**Background**

Small shops that assemble electronics and appliance housings mix and lay two-part glue by hand. They want a benchtop gantry robot, ordered from a catalogue, that dispenses the glue. It needs two work stations, so that one is loaded while the other is glued.

**Goals**

- Travel of the nozzle over the work: 500 mm across, 300 mm front to back at each station, 100 mm up and down.
- Speed: 500 mm/s level, 200 mm/s vertical.
- The nozzle points in any direction, through 360 degrees at 360 degrees a second. Its slant is fixed once per job, from 25 to 75 degrees off vertical.
- It returns to a taught point within 0.1 mm.
- Each station carries 10 kg, and the head a tool of 5 kg.
- Each station holds the customer's trays, 199.5 mm front to back and 130 mm wide.
- At least 2 litres of each component.

**Constraints**

- Robot and glue supply share a bench 1,300 mm wide and 700 mm deep.
- Two people place the robot: at most 75 kg without the glue supply.
- 230 V single phase, rated 350 W. Dry shop air at 6 to 8 bar; glue vessels must bear 8 bar.
- An emergency stop takes power from the drives, and the head must not fall.
- Glue drips must stay off guides and drives. Mixed glue sets in minutes, so it may touch only throwaway parts.
- The electrics can be repaired without lifting the robot off the bench.
- 300 robots a year, at a factory cost of 4,500 euros or less.

The designer's answer:

**Two stations under one head**

Hands are to be in one station while the head works at the other, and that settles the layout. A bridge that travels front to back over two fixed tables needs only one axis in that direction, but it sweeps over the operator's hands. I fix the bridge instead and let each table run on its own Y axis. This costs one more axis, but the loaded table stands still at the front. Its neighbour still runs past 12 mm away at 500 mm/s and can trap a hand, and a fixed screen between the two would bar the head and the leaning valve. So before release both stations must be enclosed by interlocked guards that open only when all axes stand still. They add cost and weight, must leave the console free, and must fit the 70 mm of depth and about 190 mm of width that are left on the bench.

The bench limits the table. A fixture 280 mm long with 300 mm of travel sweeps 580 mm, from 50 to 630 mm behind the nose. Two fixtures 291 mm wide, 12 mm apart, fit over a deck of 632 mm. The frame is 704 mm wide over its uprights. It stays that narrow because the X carriage runs over its own belt wheels at both ends of travel.

The glue tanks stand on the bench at the left. On the bridge they would shorten the hoses, but they would load it at the top and be awkward to fill.

**Weight against stiffness**

The frame is aluminium. The deck alone, 632 x 551 x 8 mm, weighs 7.5 kg. In steel it would be 22 kg, which takes my estimate of 66 kg for the robot past 75. Side rails, uprights, beam, carriages and belt covers are sawn from 6063 extrusions, since 300 robots a year can carry the dies and left and right share one. Sheet pieces and the deck are laser-cut, and blocks with bearing or guide seats are milled from 6061.

With 10 kg on both tables the plate alone would sag about 0.4 mm more between the rails. Two 12 x 30 mm bars beneath bring that to 0.13 mm.

The head hangs in front of the beam and twists it. Some 15 kg at 0.12 m is 18 N m. The closed box behind the rails has a torsion constant of about 620,000 mm4, so the needle, 400 mm lower, shifts about 0.07 mm, plus what the motor's and idler's windows in the rear wall add, which is still to be worked out. That shrinks toward the beam's ends, but it repeats at each point and is taught out. An open channel would twist many times more. Sideways, 90 N of X thrust moves the bridge 0.03 mm if the beam keeps the 36 x 80 x 4 mm uprights square at the top, and up to four times that if the joints give.

**One belt drive, used three times**

A ball screw of 10 mm lead would need 3,000 rpm for 500 mm/s, which means servo motors and works against the cost aim. A 20-tooth pulley of 3 mm pitch moves 60 mm a turn, so a 57 mm stepper does it at 500 rpm. A table with fixture and load is about 16 kg. At 90 N it could gain 5.6 m/s2, which asks 90 N x 9.55 mm = 0.86 N m of a 2 N m motor. The controller holds it to 4 m/s2, as a heavy tray could slip above 5, and it reaches full speed in 31 mm. X moves about as much and gets the same drive.

The belt is set to 100 N a strand, so it pulls 200 N on the motor's shaft. A milled bracket with a small bearing catches the shaft's end and takes 130 N of it. The idler sits in a slot and is drawn back by a jack screw. X runs on two size-15 rails and each Y on two of size 12, with four blocks per carriage. One rail of each pair gives the line, and the carriage sets the other parallel.

Drips decide the carriages' section. A crowned cover lies over each belt, and on Y over the rails too. The carriage passes behind or under it and reaches round both edges.

**Lifting, turning and slanting**

Z must not fall when power goes, so it gets a 12 x 10 ball screw and a motor with a spring brake. Some 10 kg is 98 N, or 0.17 N m at the screw. The motor has 1.2 N m and the brake 1.5 N m. Full speed is 1,200 rpm.

For R, a 5 kg tool centred 60 mm off the axis has 0.018 kg m2 as a point mass. With 0.8 N m it reaches 360 degrees a second in 0.14 s. A 42 mm stepper of 0.45 N m through a 3:1 belt gives up to 1.35 N m, or about 1.2 after losses. The shaft runs in two angular-contact bearings 70 mm apart in one bore. The hoses hang outside, so R must never wind up. A single fixed stop cannot allow a whole turn, so a loose ring between lug and stop ends it at 186 degrees either way.

The slant changes once per job, so a motor for it would be wasted money. The valve turns on a pivot and locks in an arc from 20 to 88 degrees. A straight slot then brings the tip onto the R axis. Above 29 degrees the valve must also be screwed to a higher station on its bar.

**Trays and glue**

Each nest has walls 200 mm apart and a jaw that closes the width from 141 to 121 mm. Two 10 mm bores at 5 bar push with 78 N. Nest pieces are phenolic laminate, routed from sheet.

The tanks are welded from 304 tube, 119 mm inside, and hold 2.6 litres each. At 8 bar the 4 mm wall sees 0.8 x 59.5 / 4 = 12 MPa. The lid's seal reaches 134 mm, so each of the three swing bolts holds 3.8 kN. The bought valve has one needle for each component, and ends in two nipples. Each plugs into an inlet of its own, so the streams meet only inside the throwaway mixer.

**Electrics as a drawer**

Console and steel tray form one drawer that slides in grooves of the side rails. Its leads and tubes part at a row of sockets at the rear edge, placed to clear the Y motors. To service it, take off the rear panel, pull the plugs and air tubes, undo four nose-cap screws and draw it forward. A 36 V, 350 W supply feeds five stepper drivers and a 24 V, 75 W one the controls. The stop button drops two contactors in series ahead of the motor supply, and applies the brake.

The lines to the head climb the left upright and cross in a drag chain. The head's electrical leads part again at a plug on its back. Glue hoses and valve air hang in a free loop to the valve.

Assembly starts with deck and side rails, then both Y axes, feet, uprights and beam. X drive, Z axis and R unit follow, then covers, valve and fixtures. The drawer is wired and tried on the bench before it goes in. Once the ball screw and its nut are drawn out below, the R unit comes off the slide by three screws, reached through the head plate.

**Against the brief**

The model has none of the changes due before release: it still lacks the guards, the screen between the stations, the nest for low trays, lower walls for a valve that leans over them, and clamp valves that hold without current.

- Loading one station while the other is glued: missed, as the guards open only at standstill. Before release a screen between the stations has to be worked out that draws aside for the head and leaves room for valve and hoses.
- Travel of 500, 300 and 100 mm, and 360 degrees: met, but for some directions of steep slants at the ends of X. Z has its whole stroke only over a nest; above the walls about 30 mm is free at a 29 degree slant. Even in the nest, a valve that leans over a wall less than about 60 mm from the tip meets it before Z is fully down; lower walls have to be worked out for such work.
- Speeds and loads: met on paper; motor torque at speed is to be tested.
- Slant of 25 to 75 degrees: met over tall work, missed on low trays at steep slants. The tilt plate's lower edge is cut level 12 mm below the pivot. Left round, it would reach 20 mm down, hang up to 3 mm below the tip beyond about 70 degrees and meet flat work first; cut, it stays 5 mm above the tip. The valve bar's lower corner is then the nearest, only about 1.4 mm above the tip at 75 degrees, so neither work nor laid glue may rise under it. For such slants the lower glue elbow is turned up, or its hose would hang below the tip too. Beyond about 60 degrees the valve's upper end can hit an upright when X is at either end, and near 75 degrees also the nearer tank's hose when X is at the left end and Z is low, so the slant is entered with the job, and the controller bars R from those directions there. At 75 degrees the tip gets no lower than 105 mm above the nest's floor, so steep slants suit only tall work; for low trays a nest with a higher floor and lower walls, which the valve would otherwise hit, has to be worked out before release.
- Return within 0.1 mm: to be tested. There are no encoders, so a lost step shows only at homing.
- Trays: met for size, with 0.5 mm of play front to back, if the walls are set with a gauge. Their screw holes leave 0.25 mm a wall, which could otherwise use up nearly all of it. At a friction of 0.2, jaw and weight hold a 10 kg tray with about 51 N, which is used up at 5.1 m/s2, so the controller holds the tables to 4 m/s2, not the 5.6 that the drive can give.
- Glue: met, 2.6 litres each. The hoses are long and hold glue.
- Bench: met without the guards, about 1,110 x 630 mm with the tanks and with the valve swung out to the right. The sway of the hoses is to be tried. Tables pass 30 mm behind the base, so the wall must stay clear.
- Mass: 66 kg estimated without the guards, which leaves them 9 kg of the 75; to be weighed with them.
- 230 V: met. 350 W: to be tested, as both supplies together could give 425 W. Shop air of 6 to 8 bar: met, as clamps and valve work at a regulated 5 bar.
- 8 bar: to be tested. The tank's wall has ample reserve, with 12 MPa against a yield strength of about 205 MPa, but lid, floor, seal and welds must hold too.
- Stop: met by the circuit and the brake; how fast the motor supply runs down is to be tested. It also opens the clamps, so trays are loose afterwards, and even while a table still coasts. The clamps' solenoid valves must be changed for ones that keep their position without current.
- Drips: met by the covers, which on Y reach 26 mm past the rails on either side; the guides of X and Z lie above the nozzle.
- Mixed glue: met. The valve's nipples reach 2.5 mm into the mixer's two inlets, and the streams meet 9 mm in, so 6.5 mm of throwaway part lies between. With a bell mouth they would meet at the valve's outlet face, which would have to be wiped at each change. Mixers with two inlets may cost more.
- Repair on the bench: met, but someone must reach the back, and the drawer needs about 600 mm of room in front.
- Cost: not costed; all parts and the assembly, guards included, have yet to be priced against the 4,500 euros. Open-loop steppers, one belt drive used three times, the hand-set slant and shared dies serve it.

design.py (build123d, millimetres) builds the pieces and their assembly, and ends with product, the parts list, where each made piece names the folder of its shop programs. Its other words: bodies: what moves as one, the first standing still; joins: how the copies of a body hold; joints: a tree, each at 0 in the pose drawn; stops: copies that meet at the end of a range; couples: gears, screws, belts and cables; followers: pushed along until they touch; cables: drawn only; order: each copy with the way it comes from, and how far; show: about six seconds of the product at work; pushed: stays until it is moved on; slings: cloth or cord fast to two bodies; yearly: how many are made in a year; spec: the ratings, loads, sizes and flows of such a product; drives: what moves each axis; tools: tool points with their payload; tolerances: datums, sizes and fits that matter, by piece. Part 1 of 5:

FILE: design.py
"""Benchtop twin-table gantry robot that dispenses two-part glue: axes X, Y1, Y2, Z and R, and a valve that is tilted by hand."""

import contextlib
import functools
import math

from build123d import *


# ---- Travel
X_TRAVEL, Y_TRAVEL, Z_TRAVEL, R_TRAVEL = 500, 300, 100, 360
Y_TO_HOME = 25  # from where the tables stand, forward to their home switches
JAW_STROKE, NEEDLE_LIFT = 20, 2
TILT, TILT_LEAST, TILT_MOST = 29, 20, 88

# ---- Dowels, ISO 2338: pressed into one piece, a slip fit in the other
DOWEL_D, DOWEL_L, DOWEL_HOLE, DOWEL_SLIP, DOWEL_DEPTH = 6, 12, 5.98, 6.02, 8

# ---- Base. Its datum lies on the bench, under the middle of the nose.
BASE_HALF, BASE_LOW, DECK_TOP = 316, 30, 148
BASE_FRONT, BASE_BACK = 47, 598
DECK_T, RAIL_WEB, RAIL_FLANGE = 8, 10, 8
DECK_LOW = DECK_TOP - DECK_T
TOP_FLANGE_IN, LOW_FLANGE_IN = 292, 224
NOSE_Z, BAND_Z, FACE_Y, PROFILE_WALL, CAP_T = 103, 66, 10, 3, 2
SLOPE = DECK_TOP - NOSE_Z
NOSE_PORTS = [(15, 35.5), (6, 101.5), (43, 140.5)]
NOSE_CAP_BACK, NOSE_CAP_SCREWS = 75, [(64, 50), (64, 120)]
BUTTON_X, STOP_X, BUTTON_Y = [-278, 131, 180, 278], 229, 26
BUTTON_D, STOP_D = 19, 22
SOCKET_X, ROCKER_X, FACE_ROW = -99, 239, 51
SOCKET_CUT, SOCKET_SCREWS, ROCKER_CUT = (19.5, 11), 25, (28, 22)  # D-sub DE-9 and KCD4 rocker
FOOT_X, FOOT_Y, FOOT_STEM = 267, [70, 560], 8
DECK_SCREWS = [(x, y) for x in (-299, 299) for y in (75, 200, 322, 445, 570)]
DECK_DOWELS = [(x, y) for x in (-299, 299) for y in (137, 507)]
BAR_Y, BAR_HALF, BAR_W, BAR_H = [200, 440], 290, 12, 30
BAR_SCREW_X = [-260, -122.5, 0, 122.5, 260]
TRAY_T, TRAY_HALF, TRAY_FRONT, TRAY_LIP, TRAY_LIP_HALF, TRAY_PLAY = 2, 230, 30, 14, 220, 0.5
TRAY_LOW = BASE_LOW + PROFILE_WALL
TRAY_TOP = TRAY_LOW + TRAY_T
TRAY_SCREWS = [(x, 40) for x in (-200, 0, 200)]
PANEL_T = 1.5
PANEL_SCREWS = [(x, z) for x in (-311, 311) for z in (42, 128)]
INLET, FAN, AIR_INLET = (-215, 80), (0, 88), (255, 115)
INLET_CUT, INLET_SCREWS, FAN_SCREWS, AIR_INLET_D = (28, 32), 36, 50, 14
FAN_SLOTS = [(z, 2 * math.sqrt(28**2 - z**2)) for z in range(-21, 22, 7)]  # height and length
VENTS = [(x, y) for x in range(-175, 176, 70) for y in (70, 78, 86)]

# ---- Electrics on the tray
DRIVERS = [(x, 440) for x in (-180, -90, 0, 90, 180)]
MOTOR_SUPPLY, LOGIC_SUPPLY, CARD, ISLAND, EARTH = (-110, 300), (-170, 160), (-20, 160), (150, 290), (-166, 522)
CONTACTORS, FUSE_BLOCK, AIR_REGULATOR = [(72, 243), (72, 310)], (55, 363), (197, 517)
CONTACTOR_HOLES, FUSE_BLOCK_HOLES, AIR_REGULATOR_HOLES = [(-17.5, -25), (17.5, 25)], [(-37, 0), (37, 0)], [(-21, 11), (21, -11)]
SOCKET_Y, SOCKET_ROWS, SOCKET_H, SOCKET_FOOT = 564, 16, 15, 3
SOCKET_BLOCKS = {"Mains socket": (-160, 1, 20), "Lead sockets": (0, 12, 13), "Tube block": (183, 6, 10)}  # x, ways, pitch
DRIVER_HOLES, MOTOR_SUPPLY_HOLES = [(0, -56), (0, 56)], [(x, y) for x in (-75, 75) for y in (-25, 25)]
LOGIC_SUPPLY_HOLES, CARD_HOLES, ISLAND_HOLES = [(-27.5, 0), (27.5, 0)], [(x, y) for x in (-75, 75) for y in (-45, 45)], [(-40, 0), (40, 0)]
BOARD, BOARD_SIZE, BOARD_T, STANDOFF, STANDOFF_D = (150, 160), (140, 100), 1.6, 10, 4.2
CLINCH_D, STUD_D = {3: 4.2, 4: 5.4}, 4
RAIL_EARTH, PANEL_EARTH, CONSOLE_EARTH = (-262, 470), (-262, 100), (-262, 36)
BOARD_HOLES = [(x, y) for x in (-65, 0, 65) for y in (-45, 45)]
PLUGS = {"24 V": (-50, 41), "fan": (-32, 42), "stop": (-19, 42), "reset": (12, 42), "contactors": (30, 42), "Z ready": (50, 42), "card": (-61, 0),
         "brake": (61, 14), "glue": (61, 0), "left clamp": (61, -14), "right clamp": (61, -28),
         "home X": (-48, -42), "home Y1": (-33, -42), "home Y2": (-18, -42), "home Z": (11, -42), "home R": (24, -42)}

# ---- Belt axes. In an axis' own frame x runs along the travel, y across, and z up from the floor that the idler stands on
X_BELT_L, Y_BELT_L, X_IDLER_FROM_STOP, Y_IDLER_FROM_STOP = 1212, 810, 40, 34
BELT_TEETH, BELT_PITCH, BELT_LOW, BELT_W, BELT_T = 20, 3, 3, 15, 1.3
PULLEY_D, PULLEY_FLANGE, PULLEY_TOP = 18.34, 23, 19  # HTD 3M, 20 teeth
BLOCK_TOP, PLATE_T, SINK = 20, 6, 3.2
NEMA23_SQUARE, NEMA23_PILOT, NEMA17_SQUARE, NEMA17_PILOT = 47.14, 38.2, 31, 22.4
MGN12 = dict(w=12, h=8, pitch=25, block_w=27, block_l=34.7, top=13, lift=3, holes=(15, 20))
MGN15 = dict(w=15, h=10, pitch=40, block_w=32, block_l=42.1, top=16, lift=4, holes=(20, 25))
CLAMP_X, CLAMP_L, CLAMP_LOW, CLAMP_FACE, CLAMP_HEAD, CLAMP_BACK = -2, 25, 2.5, -PULLEY_D / 2, -2.5, 6.5
CLAMP_TEETH, CLAMP_GROOVE, CLAMP_GROOVE_TOP = 8, (1.7, 1.2, 0.75), 19  # width, depth and root radius for an HTD 3M tooth
CLAMP_SCREWS, DRAW_SCREWS, DRAW_Z = [(x, 2.5) for x in (-8, 0, 8)], [-7, 7], 22
GRIP_T, GRIP_HEEL, GRIP_GAP = 5, 2, BELT_T - 0.15
CLAMP_WINDOW, CLAMP_WINDOW_Y = (CLAMP_L + 2, 18.5, 2.5), -10.75
OUTRIGGER_R, OUTRIGGER_FOOT, OUTRIGGER_TOP, OUTRIGGER_SEAT, OUTRIGGER_BEARING = 10.5, (20, 34), 27, 19.5, (8, 16, 5)  # bearing 688
OUTRIGGER_BORE, OUTRIGGER_SCREWS, NOTCH_X, NOTCH_R = OUTRIGGER_BEARING[1] - 0.01, [(27, y) for y in (-5.5, 5.5)], 26, OUTRIGGER_R + 1
IDLER_SLOT, IDLER_LOW, IDLER_BEARING, IDLER_BEARING_Z = (24, 6.2), 2, (5, 13, 11), 5  # two 695 bearings; the slot takes a DIN 508 T-nut
YOKE_W, YOKE_T, YOKE_LUG, YOKE_H, JACK_Z = 12, 1.5, (-22, -14), 10, 5
BUSH_FOOT, BUSH_NECK, BUSH_BORE, BUSH_L = (12, 2), 7.4, 5.1, IDLER_BEARING_Z - YOKE_T
END_GAP, END_Z, BUFFER_Y, BUFFER_D, BUFFER_L = 22, 23, 22, 10, 21  # two buffers stop a loaded, driven table in 4.5 mm, and have room for 10
BLADE_Y, BLADE_L, BLADE_HOLE, FLAG_T, FLAG_W, FLAG_FOOT, FLAG_HOLES = -1, 19.5, (8, 8.5), 1, 6, 17, [6.5, 13.5]
SENSOR_SCREWS, SENSOR_DROP, SENSOR_T, SENSOR_LEAD = 19, 6.5, 6, (1.5, 12, -9.5)  # its screws lie below its beam
WIRE_HOLE_D, WIRE_HOLE_Y = 13, BLADE_Y + SENSOR_LEAD[1]  # passes a three-pole XH plug
STOP_W, STOP_T, STOP_H, STOP_SCREWS, STOP_SCREW_BACK, KEEL_W, KEEL_LOW = 58, 18, 21, 48, 9, 16, 1.5

# ---- Y axes
Y_CENTRE, Y_MIDDLE, Y_HALF, Y_WIDTH = 122.5, 320, 265, 116
Y_RAILS, Y_RAIL_L, Y_RAIL_AT, Y_BLOCKS = 26, 435, 20, 32.5
Y_SEAT = BLOCK_TOP - MGN12["top"]
Y_POSE = -105
Y_BED_HOLES = list(range(-225, 226, 2 * MGN12["pitch"]))
Y_RAIL_HOLES = list(range(-175 - Y_RAIL_AT, 226 - Y_RAIL_AT, MGN12["pitch"]))
BED_IN, BED_STEP, BED_TOP, BED_SHOULDER = 19.5, 40.5, 11.5, 2
BED_EDGE, BED_DOWELS = Y_RAILS + MGN12["w"] / 2, [(x, 49) for x in (-212.5, 212.5)]
Y_COVER_TOP, Y_CROWN, Y_COVER_T, Y_COVER_LIP, Y_COVER_LOW = 31, 3, 1.7, 7, 20
END_PLATE_T, END_LOW_SCREW, END_HIGH_SCREW = 4, (44, 6.5), (54, 23.5)
SADDLE_L, SADDLE_HALF, SADDLE_CHEEK, SADDLE_SKIRT, SADDLE_TOP = 100, 69, 8, 2, 33
SADDLE_WEB, SADDLE_LOW, SADDLE_DIP, SADDLE_BEVEL = 41, 13, 18.5, (7, 1)
SADDLE_EDGE, BLOCK_SHOULDER = Y_RAILS + MGN12["block_w"] / 2, 3
Y_STOP = Y_POSE - Y_TO_HOME - SADDLE_L / 2 - END_GAP
Y_REAR_STOP = Y_STOP + Y_TRAVEL + SADDLE_L + 2 * END_GAP
Y_STOP_SCREWS = [Y_STOP - STOP_SCREW_BACK, Y_REAR_STOP + STOP_SCREW_BACK]
Y_IDLER = Y_STOP + Y_IDLER_FROM_STOP
Y_PULLEY = Y_IDLER + (Y_BELT_L - BELT_TEETH * BELT_PITCH) / 2
Y_WIRE_HOLE = Y_STOP + SENSOR_LEAD[0]
TABLE_W, TABLE_L, TABLE_T, TABLE_GRID = 190, 250, 6, 25
TABLE_SCREWS = [(x, y) for x in (-38, 38) for y in (-65, 65)]
TABLE_Y, TABLE_TOP = Y_MIDDLE + Y_POSE, DECK_TOP + SADDLE_TOP + TABLE_T
DOWEL_Y = 87.5

# ---- Fixtures. x runs outward from the machine's middle, y from the table's middle, z up from the table.
FIXTURE_IN, FIXTURE_OUT, FIXTURE_HALF, FIXTURE_T = 6, 297, 140, 15
WALL_OUT, WALL_H, WALL_T, WALL_FACING, WALL_REBATE, NEST_HALF = 234, 80, 15, 5, (15, 20), 100
WALL_SCREW_X, STOP_WALL_X, STOP_WALL_SCREW_Y = [30, 120, 210], 28.5, [-70, 0, 70]
FIXTURE_SCREWS = [(Y_CENTRE + x, y) for x in (-75, 75) for y in (-75, 75)]
JAW_X, JAW_T, JAW_GAP, JAW_SCREW_Y = 187, 10, 1, 15
RISER_X, RISER_L, RISER_W, RISER_H, RISER_SCREW_Y = 233, 54, 44, 36, 13
CYLINDER_H, CYLINDER_SCREWS = 17, 36
CYLINDER_Z = FIXTURE_T + RISER_H + CYLINDER_H / 2
CYLINDER_PORTS = [-26, 21]

# ---- Drag chains: width, height, radius, upper run, lower run, link
CHAIN_WALL = 1.5
X_CHAIN, X_CHAIN_BEND, X_CHAIN_Y = (50, 17, 39.5, 160, 420, 20), 176, 466
Y_CHAIN, Y_CHAIN_BEND, Y_CHAIN_X = (21, 15, 28, 20, 180, 20), 62, 209
Z_CHAIN, Z_CHAIN_X, Z_CHAIN_HOLES = (13, 10, 18, 90, 75, 15), -47.5, [-3, 3]
CHAIN_END_LAP, CHAIN_END_HOLE = 4, 7
TUBE_HOLE_Y, TUBE_HOLE_D, TUBE_LANES = 300, 14, [-2.5, 2.5]
LANES = {"glue A": (-19, 8), "glue B": (-10.5, 8), "shut": (-3.5, 4), "open": (1, 4), "Z": (6, 5), "brake": (10.5, 3), "R": (14.5, 4), "home R": (18, 2.5),
         "home Z": (21, 2.5)}  # place and diameter of each line in the X chain
RELIEF_T, Z_LANES, Z_LANE_LIFT = 4, [-2.3, 2.3], 4
CLIP_HOSES, CLIP_H, UPRIGHT_CLIP_Z = 15, 12, [250, 500]

# ---- Bridge
UPRIGHT_W, UPRIGHT_TOP, UPRIGHT_R = 36, 666, 3
UPRIGHT_Y, UPRIGHT_D, UPRIGHT_WALL, UPRIGHT_BEAD = 533, 80, 4, 7.5
UPRIGHT_BOLTS = [(UPRIGHT_Y + y, z) for y in (-22, 22) for z in (55, 118)]
UPRIGHT_DOWELS = [(UPRIGHT_Y, z) for z in (46, 125)]
UPRIGHT_CAP_SCREWS = [(10.5, -33.5), (10.5, 33.5)]
LOW_ACCESS_D, HIGH_ACCESS_D = 14, 11  # for the heads of the base's and the beam's bolts
CABLE_HOLE_D, LOW_CABLE_HOLE, HIGH_CABLE_HOLE = 24, (UPRIGHT_Y, 87), (550, 625)
BEAM_Z, BEAM_H, BEAM_HALF, END_CAP_T = 617, 96, 330, 10
BEAM_BACK, BEAM_WEB, BEAM_WALL, BEAM_LIP, BEAM_BOSS = -40, 6, 3, 16, 12
BEAM_Y = UPRIGHT_Y - UPRIGHT_D / 2 + BEAM_BACK
BEAM_PORTS = [(y, z) for y, z in ((37, -1), (41, -33))]
BEAM_PORTS += [(-y, z) for y, z in BEAM_PORTS]
BEAM_BOLT_Y, BEAM_DOWELS = 25, [(y, -1) for y in (-26, 26)]
X_RAILS, X_RAIL_L, X_BLOCKS, BEAM_SHOULDER = 28, 650, 36.5, 2.5
BEAM_EDGE, CARRIAGE_EDGE = -X_RAILS - MGN15["w"] / 2, -X_RAILS - MGN15["block_w"] / 2
X_IDLER = X_IDLER_FROM_STOP - BEAM_HALF
X_PULLEY = X_IDLER + (X_BELT_L - BELT_TEETH * BELT_PITCH) / 2
X_SEAT = BLOCK_TOP - MGN15["top"]
X_RAIL_HOLES = list(range(-300, 301, MGN15["pitch"]))
MOTOR_WINDOW, IDLER_WINDOW, X_WIRE_HOLE = (62, 62), (40, 36), -321.5
X_COVER_W, X_COVER_LOW, X_COVER_EDGE, X_CROWN, X_COVER_SCREW_Y = 66, 29, 2.5, 2.5, 16
CARRIAGE_L, CARRIAGE_CHEEK, CARRIAGE_TOP = 116, 13, 35
HEAD_SCREWS = [(x, y) for x in (-18, 18) for y in (-41, 41)]
HEAD_DOWELS = [(0, y) for y in (-40.5, 40.5)]

# ---- Head. Its datum is the middle of the head plate's lower front edge; what lies before the plate has negative y.
HEAD_X, HEAD_Z = -22, 545
HEAD_Y = BEAM_Y - CARRIAGE_TOP - 10
HEAD_W, HEAD_H, HEAD_T, COVER_T, COVER_R, LID_T, COVER_SKIRT = 116, 305, 10, 2, 16, 5, 3
HEAD_DEPTH = 130
COVER_SCREW_Y, COVER_SCREW_Z, LID_SCREW_X = 4, [20, 150, 285], [-42, 0, 42]
Z_RAILS, Z_RAIL_L, Z_RAIL_AT, Z_BLOCKS = 38, 194, 98, 20  # from here on the head's inside
Z_RAIL_HOLES = [MGN12["pitch"] * (k - 3.5) for k in range(8)]
Z_RAIL_PINS, Z_RAIL_PIN_OUT = [(-Z_RAILS - (MGN12["w"] + DOWEL_D) / 2, z) for z in (30, 173)], 2.5
SLIDE_W, SLIDE_T, SLIDE_LOW, SLIDE_H, SLIDE_MIDDLE = 110, 8, 109, 78, 147
SLIDE_FRONT, SLIDE_TOP, SLIDE_EDGE = -MGN12["top"] - SLIDE_T, SLIDE_LOW + SLIDE_H, -Z_RAILS - MGN12["block_w"] / 2
Z_STOP_X, Z_STOP, Z_BLADE, Z_PAD = -30.5, SLIDE_TOP + END_GAP, -SLIDE_FRONT - SLIDE_T / 2, (40, 8, 8)
SWITCH_BLOCK_X, SWITCH_BLOCK_T, SWITCH_BLOCK_H, SWITCH_BLOCK_SCREWS = (-57.5, -17), 26, 21, [(x, 224) for x in (-34, -23)]
SCREW_X, SCREW_Y, SCREW_LEAD = 26, -42, 10
MOUNT_W, MOUNT_DEPTH, MOUNT_R, MOUNT_LOW, MOUNT_STEP, MOUNT_TOP, MOUNT_BORE = 58, 70.5, 5, 163, (22.5, 196), 217, 28
MOUNT_SCREWS, MOUNT_DOWELS, SUPPORT_SQUARE = [(14, 207), (38, 207)], [(3, 207), (49, 207)], 24.75
COUPLING_LOW, COUPLING_SCREW_Z = 183, [5, 23]
NUT_D, NUT_L, NUT_FLANGE, NUT_FLANGE_T = 24, 42, (40, 30), 10  # SFA1210
NUT_SEAT, NUT_SHELF = 119, 137
NUT_HOLES = [(16 * math.cos(math.radians(a)), 16 * math.sin(math.radians(a))) for a in (30, 150, 210, 330)]  # PCD 32
R_X, R_Y, R_CENTRES, R_TEETH, R_PITCH = -20, -98, 52.4, (20, 60), 2  # GT2 belt of 188 mm
HOUSING_LOW, MOTOR_SHELF, BOSS_SIDE, BOSS_LEFT, RIB_X, SHELF_RIGHT = 125, 130, 52, -54, (-31, -7), 54
BOSS_RIGHT, BOSS_FRONT, BOSS_BACK = R_X + BOSS_SIDE / 2, R_Y - BOSS_SIDE / 2, R_Y + BOSS_SIDE / 2
HOUSING_FILLET, HOUSING_CORNER, HOUSING_EDGE = 10.5, 12, 2
HOUSING_SCREWS, HOUSING_DOWELS, ACCESS_D = [(-17, 145), (-17, 173), (3, 131)], [(-19, 159), (16, 131)], 9.5
BEARING_LOW, R_BEARING, R_BEARING_SPAN, R_BEARING_LIP = HOUSING_LOW + 2, (20, 42, 12), 70, 37  # 7004
BEARING_TOP, PRELOAD, NIP = BEARING_LOW + R_BEARING_SPAN + R_BEARING[2], 0.01, 0.3
BOSS_TOP = BEARING_TOP - NIP
KEEPER_T, KEEPER_SQUARE, LOCKNUT_H = 6, 38, 6
STOP_RING_D, STOP_RING_T, STOP_RING_PLAY, STOP_FINGER, STOP_LUG_R = 24, 4, 0.3, (29, 10), 18.5
R_FLAG_R, R_FLAG_HUB, R_FLAG_T, R_FLAG_SCREWS, R_BEAM, R_BELT_LOW, TENSION = 28, 10, 2, 7, (RIB_X[0] + SENSOR_T / 2 - R_X, 24), 108.5, 3
SWITCH_PLATE_T, SWITCH_PLATE_SCREWS = 4, [(-52.5, 171), (-52.5, 182)]
SWITCH_PLATE_OUTLINE = [(-60, 166), (-45, 166), (-45, 190), (-62, 236), (-71, 236), (-71, 191), (-60, 188)]
SHAFT_D, SHAFT_END_D, SHAFT_LOW, SHAFT_NECK, SHAFT_THREAD, SHAFT_PITCH, SHAFT_CHAMFER = R_BEARING[0], 15, -72, 69, 8.5, 1, 0.7
SHAFT_SHOULDER = BEARING_TOP + LOCKNUT_H + 1 - SHAFT_LOW
SHAFT_L = SHAFT_SHOULDER + STOP_RING_T + 2 * STOP_RING_PLAY
R_SENSOR_Z = SHAFT_LOW + SHAFT_L + R_FLAG_T / 2
SHAFT_FLAT = (191.5, 6, 0.6)  # middle, length and depth of the seat for the pulley's set screw
SHAFT_GROOVE = (19, BEARING_LOW - SHAFT_LOW, 1.3)  # diameter, upper flank and width, for a DIN 471 circlip
HEAD_CABLE_HOLE, HEAD_CLIP = (-32, 250), (-40, 237)
BRACKET_T, BRACKET_X, BRACKET_W, BRACKET_LEG, BRACKET_SCREW_Z, BRACKET_SCREW_X = 2, 30, 44, 26, 17, 14
UNIONS, UNION_SLOPE = [(-33, 237), (-28, 205)], 25
SOCKET_FLANGE, SOCKET_NUT_T, SOCKET_IN, PLUG_L = (30, 2), 4, 8, 30

# ---- Tool. Its datum is the lower end of the R shaft.
TOOL_W, TOOL_TOP, TOOL_LOW, CAP_LOW, CLAMP_GAP = 50, 45, -51, 11, 0.5
CAP_FRONT, TOOL_FRONT, TOOL_BACK, TILT_T = -15, 13, 21, 6
CAP_SCREWS = [(x, z) for x in (-15, 15) for z in (16, 39)]
TOOL_SLOTS = [(-20, 31, 4.5), (-43, 34, 5.5)]  # height, length, width
TOOL_HOLES = [(-10, -33), (10, -33), (-18, -37), (0, -36.5), (18, -37)]
SHIFT_Z, SHIFT_SCREW_X, SHIFT_SLOT = -3, 10, (-25, 52)
PIVOT, PIVOT_D, LOCK_R, LOBE, LOBE_R, TILT_LOW = (50, -50), 6, 45, (88, -36), 34, -62
TILT_OUTLINE = [(-30, 16), (-30, 3), (-40, 3), (-40, -11), (-30, -11), (-30, -21), (20, -21), (27, -58), (80, -69), (112, -12), (80, 16)]
TAB_HOLE = (-35, -4)
PIVOT_SHOULDER, PIVOT_RING, PIVOT_WAVE = 8, (12, 6.1, 1.2), (12, 6.4, 0.5)  # outside, bore and thickness of DIN 988 and DIN 137 washers
VALVE_HALF, VALVE_TIP = 12, -125
VALVE_BAR_W, VALVE_BAR_ENDS, VALVE_SCREW_X, VALVE_STATIONS = 30, (-9, 73), 10, range(0, 65, 16)
NEEDLE_X, GLUE_PORT, VALVE_PLATE_T, VALVE_PLATE_Z = 9, (17, -18), 2.5, [-8.5, 29.5]
NIPPLE_X, NIPPLE_D, NIPPLE_L = 2.5, 4, 2.5  # the valve's two outlets, which plug into the mixer
AIR_PORTS = [((-10, -VALVE_HALF, 66), (0, -1, 0)), ((-10, -VALVE_HALF, 44), (0, -1, 0)), ((18, -6, 41), (1, 0, 0)), ((18, 6, 52), (1, 0, 0))]

# ---- Tanks: place, turn of the tank, of its regulator and of its air cock
TANKS = [((-565, 225), -10, -27, 150), ((-406, 225), 69, 42, 30)]
TANK_D, TANK_WALL, TANK_H, TANK_FLOOR, TANK_FLOOR_T = 127, 4, 239, 3, 6
FLANGE_D, FLANGE_H, FLANGE_SOCKET, SEAL_D, SEAL_CORD = 139, 6, 2, 128, 3
FLANGE_BREAK = 0.3
LID_Z = TANK_H - FLANGE_SOCKET + FLANGE_H
TANK_LID_D, TANK_LID_T, EAR_R, EAR_W = 142, 8, 89, 24
BOLT_R, BOLT_Z, BOLT_ANGLES, LUG_T, LUG_GAP = 76, 199, [0, 120, 240], 4, 9.4
PORT_R, AIR_PORT, RELIEF_PORT, PIPE_D, PIPE_PITCH = 46, -60, 60, 13.16, 1.337  # G1/4
HOSE_D, DIP_D, DIP_WALL, DIP_L = 8, 18, 1.5, 229

# ---- Threads and holes
PITCH = {3: 0.5, 4: 0.7, 5: 0.8, 6: 1, 8: 1.25, 10: 1.5}
CLEAR = {3: 3.4, 4: 4.5, 5: 5.5, 6: 6.6, 8: 9}
COUNTERBORE, CAP_SINK = {3: 6, 4: 8, 5: 9.5}, 4.5
UP, DOWN, RIGHT, LEFT, BACK, FRONT = (0, 0, 1), (0, 0, -1), (1, 0, 0), (-1, 0, 0), (0, 1, 0), (0, -1, 0)
SIDES = (-1, 1)
STAND, HANG = (Align.CENTER, Align.CENTER, Align.MIN), (Align.CENTER, Align.CENTER, Align.MAX)


def seats(points, way):
    """A place on each point, with its z axis out of the face."""
    return [Plane(p, z_dir=way).location for p in points]


def level(points, z):
    return [(x, y, z) for x, y in points]


def square(side, x=0, y=0):
    return [(x + a * side / 2, y + b * side / 2) for a in SIDES for b in SIDES]


def shifted(points, by):
    return [(x + by[0], y + by[1]) for x, y in points]


def polar(radius, angle):
    """Angles on a tank count from its front."""
    return radius * math.sin(math.radians(angle)), -radius * math.cos(math.radians(angle))


def block(x0, x1, y0, y1, z0, z1, mode=Mode.ADD):
    with Locations(((x0 + x1) / 2, (y0 + y1) / 2, (z0 + z1) / 2)):
        Box(abs(x1 - x0), abs(y1 - y0), abs(z1 - z0), mode=mode)


def bosses(points, way, d, height):
    with Locations(*seats(points, way)):
        Cylinder(d / 2, height, align=STAND)


def holes(points, way, d, depth):
    with Locations(*seats(points, way)):
        Cylinder(d / 2, depth, align=HANG, mode=Mode.SUBTRACT)


def tapped(points, way, m, depth):
    """Blind threads; the core hole runs on for three pitches."""
    holes(points, way, m, depth)
    holes(points, way, m - PITCH[m], depth + 3 * PITCH[m])


def counterbored(points, way, m, depth, sink):
    holes(points, way, CLEAR[m], depth)
    holes(points, way, COUNTERBORE[m], sink)


def countersunk(points, way, m, depth):
    """For ISO 10642 heads."""
    holes(points, way, CLEAR[m], depth)
    with Locations(*seats(points, way)):
        Cone(m / 2, 1.12 * m, 0.62 * m, align=HANG, mode=Mode.SUBTRACT)


def lead_in(points, way, d, size=0.5):
    with Locations(*seats(points, way)):
        Cone(d / 2, d / 2 + size, size, align=HANG, mode=Mode.SUBTRACT)


def outline(points):
    """A closed outline that may run either way round."""
    area = sum(a[0] * b[1] - a[1] * b[0] for a, b in zip(points, [*points[1:], points[0]]))
    return Polygon(*(points if area > 0 else points[::-1]), align=None)


def mirrored(half):
    return [*half, *[(-a, b) for a, b in reversed(half)]]


def turned(points, mode=Mode.ADD):
    """Revolves an outline of (radius, z) about the z axis."""
    with BuildSketch(Plane.XZ, mode=Mode.PRIVATE) as section:
        outline(points)
    revolve(section.sketch, Axis.Z, mode=mode)


def prism(flats, z0, z1, sides=6, mode=Mode.ADD):
    with BuildSketch(Plane.XY.offset(z0), mode=Mode.PRIVATE) as section:
        RegularPolygon(flats / 2, sides, major_radius=False)
    extrude(section.sketch, z1 - z0, mode=mode)


def block_holes(guide, along, across):
    """The screws of the four blocks under a carriage."""
    return [(a * along + c * guide["holes"][0] / 2, b * across + d * guide["holes"][1] / 2) for a in SIDES for b in SIDES for c in SIDES for d in SIDES]


def switch_holes(y, z):
    """In a face x = 0: the threads for a home switch whose beam lies at (y, z), and room for the flag to run on."""
    tapped([(0, y + a * SENSOR_SCREWS / 2, z - SENSOR_DROP) for a in SIDES], RIGHT, 3, 6)
    holes([(0, y, z)], RIGHT, *BLADE_HOLE)


def on_slope(x):
    return x, BUTTON_Y, NOSE_Z + BUTTON_Y


SLOPE_WAY = (0, -math.sqrt(0.5), math.sqrt(0.5))
CLAMP_HOLES = shifted(CLAMP_SCREWS, (CLAMP_X, 0))
FLAG_Y = [BLADE_Y + y for y in FLAG_HOLES]
X_CHAIN_FIXED, X_CHAIN_MOVING = X_CHAIN_BEND - X_CHAIN[4], X_CHAIN_BEND - X_CHAIN[3]
X_CHAIN_TOP = BEAM_Z + BEAM_H / 2 + X_CHAIN[1] + 2 * X_CHAIN[2]
BRACKET_Z = X_CHAIN_TOP + CHAIN_WALL - HEAD_Z
X_CHAIN_HOLES, Y_CHAIN_HOLES = [-14, 14], [-5, 5]
ANCHOR_HOLES = [(-CHAIN_END_HOLE, 2), (-CHAIN_END_HOLE - 12, 2)]
Y_CHAIN_FIXED, Y_CHAIN_MOVING = Y_CHAIN_BEND + Y_CHAIN[4], Y_CHAIN_BEND + Y_CHAIN[3]
Z_CHAIN_BEND, Z_CHAIN_Y = Z_STOP - Z_CHAIN[3], (BOSS_BACK - SWITCH_BLOCK_T) / 2
Z_CHAIN_MOVING = Z_CHAIN_BEND + Z_CHAIN[4]


# ======================================================================================== Base
def make_side_rail(side):
    """Channel that carries deck, feet and one upright; the tray slides in its groove."""
    out, way, length = side * BASE_HALF, (side, 0, 0), BASE_BACK - BASE_FRONT
    web, groove, roof = BASE_HALF - RAIL_WEB, TRAY_HALF + TRAY_PLAY, TRAY_TOP + TRAY_PLAY
    section = [(BASE_HALF, BASE_LOW), (BASE_HALF, DECK_LOW), (TOP_FLANGE_IN, DECK_LOW), (TOP_FLANGE_IN, DECK_LOW - RAIL_FLANGE), (web, DECK_LOW - RAIL_FLANGE),
               (web, BASE_LOW + RAIL_FLANGE), (LOW_FLANGE_IN, BASE_LOW + RAIL_FLANGE), (LOW_FLANGE_IN, roof), (groove, roof), (groove, TRAY_LOW),
               (LOW_FLANGE_IN, TRAY_LOW), (LOW_FLANGE_IN, BASE_LOW)]
    with BuildPart() as rail:
        with BuildSketch(Plane.XZ.offset(-BASE_BACK)):
            outline([(side * x, z) for x, z in section])
        extrude(amount=length)
        holes([(x, y, DECK_LOW) for x, y in DECK_SCREWS if x * side > 0], UP, 5, RAIL_FLANGE)
        holes([(x, y, DECK_LOW) for x, y in DECK_DOWELS if x * side > 0], UP, DOWEL_HOLE, RAIL_FLANGE)
        holes([(side * FOOT_X, y, BASE_LOW) for y in FOOT_Y], DOWN, FOOT_STEM, RAIL_FLANGE)
        if side * RAIL_EARTH[0] > 0:
            holes([(*RAIL_EARTH, BASE_LOW)], DOWN, 4, RAIL_FLANGE)
        holes([(out, y, z) for y, z in UPRIGHT_BOLTS], way, 8, RAIL_WEB)
        holes([(out, y, z) for y, z in UPRIGHT_DOWELS], way, DOWEL_HOLE, RAIL_WEB)
        holes([(out, y, z) for y, z in NOSE_CAP_SCREWS], way, 4, RAIL_WEB)
        holes([(out, *LOW_CABLE_HOLE)], way, CABLE_HOLE_D, RAIL_WEB)
        tapped([(x, BASE_BACK, z) for x, z in PANEL_SCREWS if x * side > 0], BACK, 4, 8)
    return rail.part


def make_left_side_rail():
    return make_side_rail(-1)


def make_right_side_rail():
    return make_side_rail(1)


NOSE_OUTLINE = [(BASE_FRONT, BASE_LOW), (FACE_Y, BASE_LOW), (FACE_Y, BAND_Z), (0, NOSE_Z), (SLOPE, DECK_TOP), (BASE_FRONT, DECK_TOP)]


def nose_section(back):
    """The console's side view, with its rounded nose and chin."""
    with BuildSketch(mode=Mode.PRIVATE) as section:
        outline([(back, BASE_LOW), *NOSE_OUTLINE[1:-1], (back, DECK_TOP)])
        fillet([v for v in section.vertices() if v.X < FACE_Y + 1 and abs(v.Y - BAND_Z) > 1], 4)
    return section.sketch


def make_front_profile():
    """Console with its sloping button panel, open to the rear; three beads take the end screws."""
    with BuildPart() as profile:
        with BuildSketch(Plane.YZ.offset(-BASE_HALF)):
            add(nose_section(BASE_FRONT))
            room = offset(nose_section(BASE_FRONT + 20), -PROFILE_WALL, kind=Kind.INTERSECTION, mode=Mode.PRIVATE)
            add(room, mode=Mode.SUBTRACT)
            with Locations(*NOSE_PORTS):
                Circle(4)
        extrude(amount=2 * BASE_HALF)
        for side in SIDES:
            tapped([(side * BASE_HALF, y, z) for y, z in NOSE_PORTS], (side, 0, 0), 4, 10)
        holes([on_slope(x) for x in BUTTON_X], SLOPE_WAY, BUTTON_D + 0.2, PROFILE_WALL + 1)
        holes([on_slope(STOP_X)], SLOPE_WAY, STOP_D + 0.3, PROFILE_WALL + 1)
        with BuildSketch(Plane.XZ.offset(-FACE_Y)):
            with Locations((SOCKET_X, FACE_ROW)):
                RectangleRounded(*SOCKET_CUT, 2.5)
            with Locations((ROCKER_X, FACE_ROW)):
                RectangleRounded(*ROCKER_CUT, 2.2)
        extrude(amount=-PROFILE_WALL - 0.5, mode=Mode.SUBTRACT)
        holes([(SOCKET_X + a * SOCKET_SCREWS / 2, FACE_Y, FACE_ROW) for a in SIDES], FRONT, CLEAR[3], PROFILE_WALL)
        holes([(*CONSOLE_EARTH, BASE_LOW)], DOWN, STUD_D, PROFILE_WALL)
        holes(level(TRAY_SCREWS, BASE_LOW), DOWN, CLEAR[4], PROFILE_WALL)
    return profile.part


def make_nose_cap():
    """Closes the console's end and ties it to the side rail."""
    with BuildPart() as cap:
        extrude(nose_section(NOSE_CAP_BACK), CAP_T)
        holes(level(NOSE_PORTS + NOSE_CAP_SCREWS, CAP_T), UP, CLEAR[4], CAP_T)
    return cap.part


def y_point(side, along, across):
    """From a Y axis' own frame to the base's."""
    return side * Y_CENTRE - across, Y_MIDDLE + along


def make_deck():
    with BuildPart() as deck:
        with BuildSketch():
            with Locations((0, (BASE_FRONT + BASE_BACK) / 2)):
                Rectangle(2 * BASE_HALF, BASE_BACK - BASE_FRONT)
            with Locations(*[y_point(side, Y_PULLEY, 0) for side in SIDES]):
                Circle(NEMA23_PILOT / 2, mode=Mode.SUBTRACT)
            with Locations(*[y_point(side, Y_IDLER, 0) for side in SIDES]):
                SlotOverall(*IDLER_SLOT, rotation=90, mode=Mode.SUBTRACT)
            with Locations(*[(side * Y_CHAIN_X, TUBE_HOLE_Y) for side in SIDES]):
                Circle(TUBE_HOLE_D / 2, mode=Mode.SUBTRACT)
        extrude(amount=DECK_T)
        for side in SIDES:
            large = [(s, a * STOP_SCREWS / 2) for s in Y_STOP_SCREWS for a in SIDES] + square(NEMA23_SQUARE, Y_PULLEY) + shifted(OUTRIGGER_SCREWS, (Y_PULLEY, 0))
            for points, d in (([(s, a * Y_RAILS) for s in Y_BED_HOLES for a in SIDES], 3), (large, 4), (BED_DOWELS, DOWEL_HOLE),
                              ([(Y_WIRE_HOLE, WIRE_HOLE_Y)], WIRE_HOLE_D)):
                holes(level([y_point(side, *p) for p in points], DECK_T), UP, d, DECK_T)
            holes([(side * Y_CHAIN_X + x, Y_CHAIN_FIXED + CHAIN_END_HOLE, DECK_T) for x in Y_CHAIN_HOLES], UP, 3, DECK_T)
        holes(level(DECK_DOWELS, DECK_T), UP, DOWEL_SLIP, DECK_T)
        countersunk(level(DECK_SCREWS + [(x, y) for x in BAR_SCREW_X for y in BAR_Y], DECK_T), UP, 5, DECK_T)
    return deck.part


def make_deck_bar():
    """Stiffens the deck under both Y axes."""
    with BuildPart() as bar:
        Box(2 * BAR_HALF, BAR_W, BAR_H, align=HANG)
        tapped([(x, 0, 0) for x in BAR_SCREW_X], UP, 5, 10)
    return bar.part


def socket_block_holes(ways, pitch):
    return [(a * (ways * pitch / 2 + 5), 0) for a in SIDES]


TRAY_FEET = ([(*p, 3) for at in DRIVERS for p in shifted(DRIVER_HOLES, at)] + level(shifted(CARD_HOLES, CARD), 2) + level(shifted(ISLAND_HOLES, ISLAND), 4)
             + [(*p, 3) for at in CONTACTORS for p in shifted(CONTACTOR_HOLES, at)] + level(shifted(FUSE_BLOCK_HOLES, FUSE_BLOCK), 3)
             + level(shifted(AIR_REGULATOR_HOLES, AIR_REGULATOR), 3)
             + [(*p, SOCKET_FOOT) for x, *size in SOCKET_BLOCKS.values() for p in shifted(socket_block_holes(*size), (x, SOCKET_Y))])
TRAY_NUTS = [(x, y) for x, y, _ in TRAY_FEET]
MOTOR_SUPPLY_SCREWS, LOGIC_SUPPLY_SCREWS = shifted(MOTOR_SUPPLY_HOLES, MOTOR_SUPPLY), shifted(LOGIC_SUPPLY_HOLES, LOGIC_SUPPLY)
TRAY_NOTCH = 2 * TRAY_T + 2
VENT = (50, 4)


def make_tray():
    """Floor of the base, with a lip turned up at the rear. With the console for its front it is a drawer."""
    back = BASE_BACK - TRAY_PLAY
    with BuildPart() as tray:
        with BuildSketch(Plane.YZ) as section:
            outline([(back - TRAY_NOTCH, 0), (back, 0), (back, TRAY_LIP), (back - TRAY_T, TRAY_LIP), (back - TRAY_T, TRAY_T), (back - TRAY_NOTCH, TRAY_T)])
            fillet([v for v in section.vertices() if abs(v.X - back) + abs(v.Y) < 0.01], 2 * TRAY_T)
            fillet([v for v in section.vertices() if abs(v.X - back + TRAY_T) + abs(v.Y - TRAY_T) < 0.01], TRAY_T)
        extrude(amount=TRAY_LIP_HALF, both=True)
        block(-TRAY_HALF, TRAY_HALF, TRAY_FRONT, back - TRAY_NOTCH, 0, TRAY_T)
        with BuildSketch():
            with Locations(*VENTS):
                SlotOverall(*VENT)
        extrude(amount=TRAY_T, mode=Mode.SUBTRACT)
        holes(level(MOTOR_SUPPLY_SCREWS, TRAY_T), UP, CLEAR[4], TRAY_T)
        holes(level(LOGIC_SUPPLY_SCREWS, TRAY_T), UP, CLEAR[3], TRAY_T)
        holes(level(TRAY_NUTS + TRAY_SCREWS, TRAY_T), UP, CLINCH_D[4], TRAY_T)
        holes([(*EARTH, TRAY_T)], UP, STUD_D, TRAY_T)
        holes(level(shifted(BOARD_HOLES, BOARD), TRAY_T), UP, STANDOFF_D, TRAY_T)
    return tray.part


def make_rear_panel():
    """Carries mains inlet, fan and air inlet, and an earth stud on a patch that is left bare"""
    with BuildPart() as panel:
        with BuildSketch():
            with Locations((0, (BASE_LOW + DECK_TOP) / 2)):
                RectangleRounded(2 * BASE_HALF, DECK_TOP - BASE_LOW, 2)
            with Locations(INLET):
                RectangleRounded(*INLET_CUT, 2, mode=Mode.SUBTRACT)
            for z, length in FAN_SLOTS:
                with Locations((FAN[0], FAN[1] + z)):
                    SlotOverall(length, 4, mode=Mode.SUBTRACT)
        extrude(amount=PANEL_T)
        holes(level(PANEL_SCREWS + square(FAN_SCREWS, *FAN), PANEL_T), UP, CLEAR[4], PANEL_T)
        holes([(INLET[0] + a * INLET_SCREWS / 2, INLET[1], PANEL_T) for a in SIDES], UP, CLEAR[3], PANEL_T)
        holes([(*PANEL_EARTH, PANEL_T)], UP, STUD_D, PANEL_T)
        holes([(*AIR_INLET, PANEL_T)], UP, AIR_INLET_D + 0.4, PANEL_T)
    return panel.part


def make_interface_board():
    """The stop circuit, the coil drivers and the home switches' plugs"""
    with BuildPart() as board:
        with BuildSketch():
            Rectangle(*BOARD_SIZE)
        extrude(amount=BOARD_T)
        holes(level(BOARD_HOLES, BOARD_T), UP, 3.2, BOARD_T)
    return board.part


# ======================================================================================== Pieces that the belt axes share
def make_belt_clamp():
    """Stands inside the belt, whose teeth lie in its grooves; its head reaches up into the carriage's window."""
    width, depth, root = CLAMP_GROOVE
    with BuildPart(mode=Mode.PRIVATE) as groove:
        block(-width / 2, width / 2, -depth, depth, 0, CLAMP_GROOVE_TOP)
        fillet(groove.edges(), root)
    with BuildPart() as clamp:
        block(-CLAMP_L / 2, CLAMP_L / 2, CLAMP_FACE, CLAMP_BACK, CLAMP_LOW, BLOCK_TOP)
        block(-CLAMP_L / 2, CLAMP_L / 2, CLAMP_FACE, CLAMP_HEAD, BLOCK_TOP, BLOCK_TOP + PLATE_T)
        with Locations((0, CLAMP_FACE, 0)), GridLocations(BELT_PITCH, 0, CLAMP_TEETH, 1):
            add(groove.part, mode=Mode.SUBTRACT)
        holes([(x, CLAMP_FACE, DRAW_Z) for x in DRAW_SCREWS], FRONT, 3, CLAMP_HEAD - CLAMP_FACE)
        tapped(level(CLAMP_SCREWS, BLOCK_TOP), UP, 3, 8)
    return clamp.part


GRIP_BACK = CLAMP_FACE - GRIP_GAP - GRIP_T


def make_belt_grip():
    """Two screws draw it onto the belt's back; it rocks on its heel, and squeezes the teeth into their grooves."""
    top = BLOCK_TOP + PLATE_T
    with BuildPart() as grip:
        block(-CLAMP_L / 2, CLAMP_L / 2, GRIP_BACK, GRIP_BACK + GRIP_T, CLAMP_LOW, top)
        block(-CLAMP_L / 2, CLAMP_L / 2, GRIP_BACK, CLAMP_FACE, top - GRIP_HEEL, top)
        holes([(x, GRIP_BACK, DRAW_Z) for x in DRAW_SCREWS], FRONT, CLEAR[3], GRIP_T)
    return grip.part


def make_pulley_bracket():
    """Reaches over the motor's pulley and bears the shaft's end, so that the belt pulls between two bearings. It centres itself on the shaft."""
    _, outside, width = OUTRIGGER_BEARING
    with BuildPart() as bracket:
        with BuildSketch(Plane.XY.offset(BLOCK_TOP)):
            Circle(OUTRIGGER_R)
            Rectangle(OUTRIGGER_FOOT[1], 2 * OUTRIGGER_R, align=(Align.MIN, Align.CENTER))
        extrude(amount=OUTRIGGER_TOP - BLOCK_TOP)
        block(*OUTRIGGER_FOOT, -OUTRIGGER_R, OUTRIGGER_R, 0, BLOCK_TOP)
        holes([(0, 0, BLOCK_TOP)], DOWN, OUTRIGGER_BORE, width)
        lead_in([(0, 0, BLOCK_TOP)], DOWN, OUTRIGGER_BORE, 0.3)
        holes([(0, 0, BLOCK_TOP)], DOWN, outside - 2, OUTRIGGER_TOP - BLOCK_TOP)
        counterbored(level(OUTRIGGER_SCREWS, OUTRIGGER_TOP), UP, 4, OUTRIGGER_TOP, OUTRIGGER_TOP - OUTRIGGER_SEAT)
    return bracket.part


def make_idler_yoke():
    """Lies under the idler; a jack screw in its lug draws the axle along the slot, and backs up the axle screw."""
    back, front = YOKE_LUG
    with BuildPart() as yoke:
        with BuildSketch(Plane.XZ) as section:
            outline([(back, 0), (YOKE_W / 2, 0), (YOKE_W / 2, YOKE_T), (front, YOKE_T), (front, YOKE_H), (back, YOKE_H)])
            fillet(section.vertices().sort_by_distance((front, YOKE_T, 0))[0], YOKE_T)
        extrude(amount=YOKE_W / 2, both=True)
        holes([(0, 0, YOKE_T)], UP, BUSH_BORE, YOKE_T)
        holes([(back, 0, JACK_Z)], LEFT, 4, front - back)
    return yoke.part


def make_idler_bush():
    """Stands on the yoke; the axle screw clamps the idler's inner rings on its neck."""
    with BuildPart() as bush:
        bosses([(0, 0, 0)], UP, *BUSH_FOOT)
        bosses([(0, 0, 0)], UP, BUSH_NECK, BUSH_L)
        holes([(0, 0, 0)], DOWN, BUSH_BORE, BUSH_L)
    return bush.part


def make_home_flag():
    """Its foot lies on z = 0, and the blade stands up at x = 0."""
    with BuildPart() as flag:
        with BuildSketch(Plane.XZ) as section:
            inner = FLAG_T / 2
            outline([(-inner, 0), (FLAG_FOOT, 0), (FLAG_FOOT, FLAG_T), (inner, FLAG_T), (inner, BLADE_L), (-inner, BLADE_L)])
            fillet([v for v in section.vertices() if v.X < 0 and v.Y < inner], 2 * FLAG_T)
            fillet([v for v in section.vertices() if abs(v.X - inner) < 0.01 and abs(v.Y - FLAG_T) < 0.01], FLAG_T)
        extrude(amount=FLAG_W / 2, both=True)
        holes([(x, 0, FLAG_T) for x in FLAG_HOLES], UP, 3.2, FLAG_T)
    return flag.part


def make_stop_block():
    """Takes the buffers' blow on its face x = 0. At the home end it also carries the switch, and its keel the belt's jack screw."""
    with BuildPart() as stop:
        block(-STOP_T, 0, -STOP_W / 2, STOP_W / 2, Y_SEAT, Y_SEAT + STOP_H)
        block(-STOP_T, 0, -KEEL_W / 2, KEEL_W / 2, KEEL_LOW, Y_SEAT)
        counterbored([(-STOP_SCREW_BACK, a * STOP_SCREWS / 2, Y_SEAT + STOP_H) for a in SIDES], UP, 4, STOP_H, CAP_SINK)
        holes([(0, 0, JACK_Z)], RIGHT, CLEAR[4], STOP_T)
        switch_holes(BLADE_Y, END_Z)
    return stop.part


def carriage_holes(length, guide, along, across):
    """What X carriage and Y saddle share: a window for the belt clamp, a notch for the pulley's bracket, and holes for blocks, clamp, buffers and flag."""
    with BuildSketch(Plane.XY.offset(BLOCK_TOP), mode=Mode.PRIVATE) as openings:
        with Locations((CLAMP_X, CLAMP_WINDOW_Y)):
            RectangleRounded(*CLAMP_WINDOW)
        SlotCenterPoint((length, 0), (NOTCH_X, 0), 2 * NOTCH_R)
    extrude(openings.sketch, PLATE_T, mode=Mode.SUBTRACT)
    counterbored(level(block_holes(guide, along, across) + CLAMP_HOLES, BLOCK_TOP + PLATE_T), UP, 3, PLATE_T, SINK)
    for side in SIDES:
        tapped([(side * length / 2, a * BUFFER_Y, END_Z) for a in SIDES], (side, 0, 0), 3, 6)
    tapped([(-length / 2, y, END_Z) for y in FLAG_Y], LEFT, 3, 6)


# ======================================================================================== Y axes
def make_y_bed():
    """Strip with a shoulder for one rail; two of them make a bed. One is dowelled to the deck, and the saddle sets the other parallel to it."""
    ledge = Y_SEAT + BED_SHOULDER
    with BuildPart() as bed:
        with BuildSketch(Plane.YZ):
            outline([(BED_IN, 0), (Y_WIDTH / 2, 0), (Y_WIDTH / 2, BED_TOP), (BED_STEP, BED_TOP), (BED_STEP, ledge), (BED_EDGE, ledge), (BED_EDGE, Y_SEAT),
                     (BED_IN, Y_SEAT)])
        extrude(amount=Y_HALF, both=True)
        holes([(s, Y_RAILS, Y_SEAT) for s in Y_BED_HOLES], UP, CLEAR[3], Y_SEAT)
        holes([(a * s, STOP_SCREWS / 2, Y_SEAT) for s in Y_STOP_SCREWS for a in SIDES], UP, CLEAR[4], Y_SEAT)
        holes(level(BED_DOWELS, BED_TOP), UP, DOWEL_SLIP, BED_TOP)
        for side in SIDES:
            tapped([(side * Y_HALF, *END_LOW_SCREW)], (side, 0, 0), 4, 8)
    return bed.part


def crowned(width, low, edge, crest):
    with BuildSketch(mode=Mode.PRIVATE) as section:
        with BuildLine():
            Polyline((-width / 2, edge), (-width / 2, low), (width / 2, low), (width / 2, edge))
            ThreePointArc((width / 2, edge), (0, crest), (-width / 2, edge))
        make_face()
    return section.sketch

def make_y_cover():
    """Crowned strip that keeps glue off rails and belt."""
    with BuildPart() as cover:
        with BuildSketch(Plane.YZ):
            add(crowned(Y_WIDTH, Y_COVER_LOW, Y_COVER_TOP - Y_CROWN, Y_COVER_TOP))
            under = Y_COVER_TOP - Y_COVER_T
            add(crowned(Y_WIDTH - 2 * Y_COVER_LIP - 2, 0, under - Y_CROWN + 0.8, under), mode=Mode.SUBTRACT)
        extrude(amount=Y_HALF, both=True)
        for side in SIDES:
            tapped([(side * Y_HALF, a * END_HIGH_SCREW[0], END_HIGH_SCREW[1]) for a in SIDES], (side, 0, 0), 3, 7)
    return cover.part


def make_y_end_plate():
    with BuildPart() as plate:
        extrude(crowned(Y_WIDTH, 0.3, Y_COVER_TOP - Y_CROWN, Y_COVER_TOP), END_PLATE_T)
        for (x, y), m in ((END_LOW_SCREW, 4), (END_HIGH_SCREW, 3)):
            holes([(a * x, y, END_PLATE_T) for a in SIDES], UP, CLEAR[m], END_PLATE_T)
    return plate.part


def make_y_saddle():
    """Passes under the cover and rises on both sides of it; a shoulder lines it up on the dowelled rail's blocks."""
    cheek, top = SADDLE_HALF - SADDLE_CHEEK, BLOCK_TOP + PLATE_T
    web, (run, drop) = SADDLE_WEB + PLATE_T, SADDLE_BEVEL
    with BuildPart() as saddle:
        with BuildSketch(Plane.YZ):
            outline(mirrored([(SADDLE_WEB, BLOCK_TOP), (SADDLE_WEB, SADDLE_LOW), (cheek, SADDLE_LOW), (cheek, SADDLE_SKIRT), (SADDLE_HALF, SADDLE_SKIRT),
                              (SADDLE_HALF, SADDLE_TOP), (cheek, SADDLE_TOP), (cheek, SADDLE_DIP), (web, SADDLE_DIP), (web, top - drop), (web - run, top)]))
        extrude(amount=SADDLE_L / 2, both=True)
        block(-SADDLE_L / 2, SADDLE_L / 2, SADDLE_EDGE, SADDLE_WEB, BLOCK_TOP - BLOCK_SHOULDER, BLOCK_TOP)
        carriage_holes(SADDLE_L, MGN12, Y_BLOCKS, Y_RAILS)
        tapped(level(TABLE_SCREWS, SADDLE_TOP), UP, 4, 8)
    return saddle.part


def make_table():
    """M5 on a 25 mm grid, and two dowels."""
    with BuildPart() as table:
        with BuildSketch():
            RectangleRounded(TABLE_L, TABLE_W, 3)
            with GridLocations(TABLE_GRID, TABLE_GRID, 9, 7):
                Circle(5 / 2, mode=Mode.SUBTRACT)
        extrude(amount=TABLE_T)
        countersunk(level(TABLE_SCREWS, TABLE_T), UP, 4, TABLE_T)
        holes([(a * DOWEL_Y, 0, TABLE_T) for a in SIDES], UP, DOWEL_HOLE, TABLE_T)
    return table.part


# ======================================================================================== Fixtures
WALL_SCREWS = [(x, a * (NEST_HALF + WALL_T / 2)) for x in WALL_SCREW_X for a in SIDES]
STOP_WALL_SCREWS = [(STOP_WALL_X, y) for y in STOP_WALL_SCREW_Y]
RISER_SCREWS = [(RISER_X, a * RISER_SCREW_Y) for a in SIDES]
FIXTURE_CHAIN_Y = TABLE_Y - Y_CHAIN_MOVING - CHAIN_END_HOLE
FIXTURE_SINK = 6.5


def make_fixture_base():
    """The left one is the right one turned round."""
    with BuildPart() as base:
        block(FIXTURE_IN, FIXTURE_OUT, -FIXTURE_HALF, FIXTURE_HALF, 0, FIXTURE_T)
        counterbored(level(FIXTURE_SCREWS, FIXTURE_T), UP, 5, FIXTURE_T, FIXTURE_SINK)
        counterbored(level(WALL_SCREWS + STOP_WALL_SCREWS + RISER_SCREWS, 0), DOWN, 5, FIXTURE_T, FIXTURE_SINK)
        tapped([(Y_CHAIN_X + x, a * FIXTURE_CHAIN_Y, FIXTURE_T) for x in Y_CHAIN_HOLES for a in SIDES], UP, 3, 8)
        holes([(Y_CENTRE, -DOWEL_Y, FIXTURE_T)], UP, DOWEL_D + 0.1, FIXTURE_T)
        with BuildSketch():
            with Locations((Y_CENTRE, DOWEL_Y)):
                SlotOverall(DOWEL_D + 3, DOWEL_D + 0.2, rotation=90)
        extrude(amount=FIXTURE_T, mode=Mode.SUBTRACT)
    return base.part


def make_nest_wall(side):
    """Its inner face is y = 0; the outer one is rebated along the foot and the inboard end."""
    with BuildPart() as wall:
        block(FIXTURE_IN, WALL_OUT, 0, side * WALL_T, 0, WALL_H)
        block(FIXTURE_IN + WALL_REBATE[0], WALL_OUT, 0, side * (WALL_T + WALL_FACING), WALL_REBATE[1], WALL_H)
        tapped([(x, side * WALL_T / 2, 0) for x in WALL_SCREW_X], DOWN, 5, 13)
    return wall.part


def make_near_nest_wall():
    return make_nest_wall(-1)


def make_far_nest_wall():
    return make_nest_wall(1)


def make_stop_wall():
    """The datum that the jaw pushes the work against."""
    with BuildPart() as wall:
        Box(WALL_T, 2 * NEST_HALF - 0.4, WALL_H, align=STAND)
        tapped([(0, y, 0) for y in STOP_WALL_SCREW_Y], DOWN, 5, 13)
    return wall.part


def make_clamp_plate():
    with BuildPart() as plate:
        block(-JAW_T, 0, JAW_GAP - NEST_HALF, NEST_HALF - JAW_GAP, JAW_GAP, WALL_H)
        counterbored([(-JAW_T, a * JAW_SCREW_Y, CYLINDER_Z - FIXTURE_T) for a in SIDES], LEFT, 4, JAW_T, 4.5)
    return plate.part


def make_riser():
    with BuildPart() as riser:
        Box(RISER_L, RISER_W, RISER_H, align=STAND)
        tapped([(0, a * RISER_SCREW_Y, 0) for a in SIDES], DOWN, 5, 13)
        tapped([(a * CYLINDER_SCREWS / 2, 0, RISER_H) for a in SIDES], UP, 3, 9)
    return riser.part


# ======================================================================================== Bridge
def make_upright(side):
    """Box section, with beads in its outer corners; cables climb inside."""
    half, depth, wall = UPRIGHT_W / 2, UPRIGHT_D / 2, UPRIGHT_WALL
    inward, outward, height = (-side, 0, 0), (side, 0, 0), UPRIGHT_TOP - BASE_LOW
    bolts = [(y - UPRIGHT_Y, z - BASE_LOW) for y, z in UPRIGHT_BOLTS]
    cap_x, cap_z = side * (BEAM_HALF + END_CAP_T / 2 - BASE_HALF - half), BEAM_Z - BASE_LOW
    beam = [(cap_x, cap_z + a * BEAM_BOLT_Y) for a in SIDES]
    with BuildPart() as upright:
        with BuildSketch():
            RectangleRounded(UPRIGHT_W, UPRIGHT_D, UPRIGHT_R)
            RectangleRounded(UPRIGHT_W - 2 * wall, UPRIGHT_D - 2 * wall, 0.5, mode=Mode.SUBTRACT)
            with Locations(*[(side * x, y) for x, y in UPRIGHT_CAP_SCREWS]):
                RectangleRounded(UPRIGHT_BEAD, UPRIGHT_BEAD, 1)
        extrude(amount=height)
        holes([(-side * half, y, z) for y, z in bolts], inward, CLEAR[8], wall)
        holes([(-side * half, y - UPRIGHT_Y, z - BASE_LOW) for y, z in UPRIGHT_DOWELS], inward, DOWEL_SLIP, wall)
        holes([(cap_x, -depth, cap_z)], FRONT, DOWEL_SLIP, wall)
        holes([(-side * half, y - UPRIGHT_Y, z - BASE_LOW) for y, z in (LOW_CABLE_HOLE, HIGH_CABLE_HOLE)], inward, CABLE_HOLE_D, wall)
        holes([(x, -depth, z) for x, z in beam], FRONT, CLEAR[5], wall)
        for points, way, d in (([(side * half, y, z) for y, z in bolts], outward, LOW_ACCESS_D), ([(x, depth, z) for x, z in beam], BACK, HIGH_ACCESS_D)):
            holes(points, way, d, wall)
            lead_in(points, way, d)
        tapped([(side * x, y, height) for x, y in UPRIGHT_CAP_SCREWS], UP, 3, 8)
        if side < 0:
            holes([(0, depth, z - BASE_LOW) for z in UPRIGHT_CLIP_Z], BACK, 3, wall)
    return upright.part


def make_left_upright():
    return make_upright(-1)


def make_right_upright():
    return make_upright(1)


def make_upright_cap():
    with BuildPart() as cap:
        with BuildSketch():
            RectangleRounded(UPRIGHT_W, UPRIGHT_D, UPRIGHT_R)
        extrude(amount=CAP_T)
        holes(level(UPRIGHT_CAP_SCREWS, CAP_T), UP, CLEAR[3], CAP_T)
    return cap.part
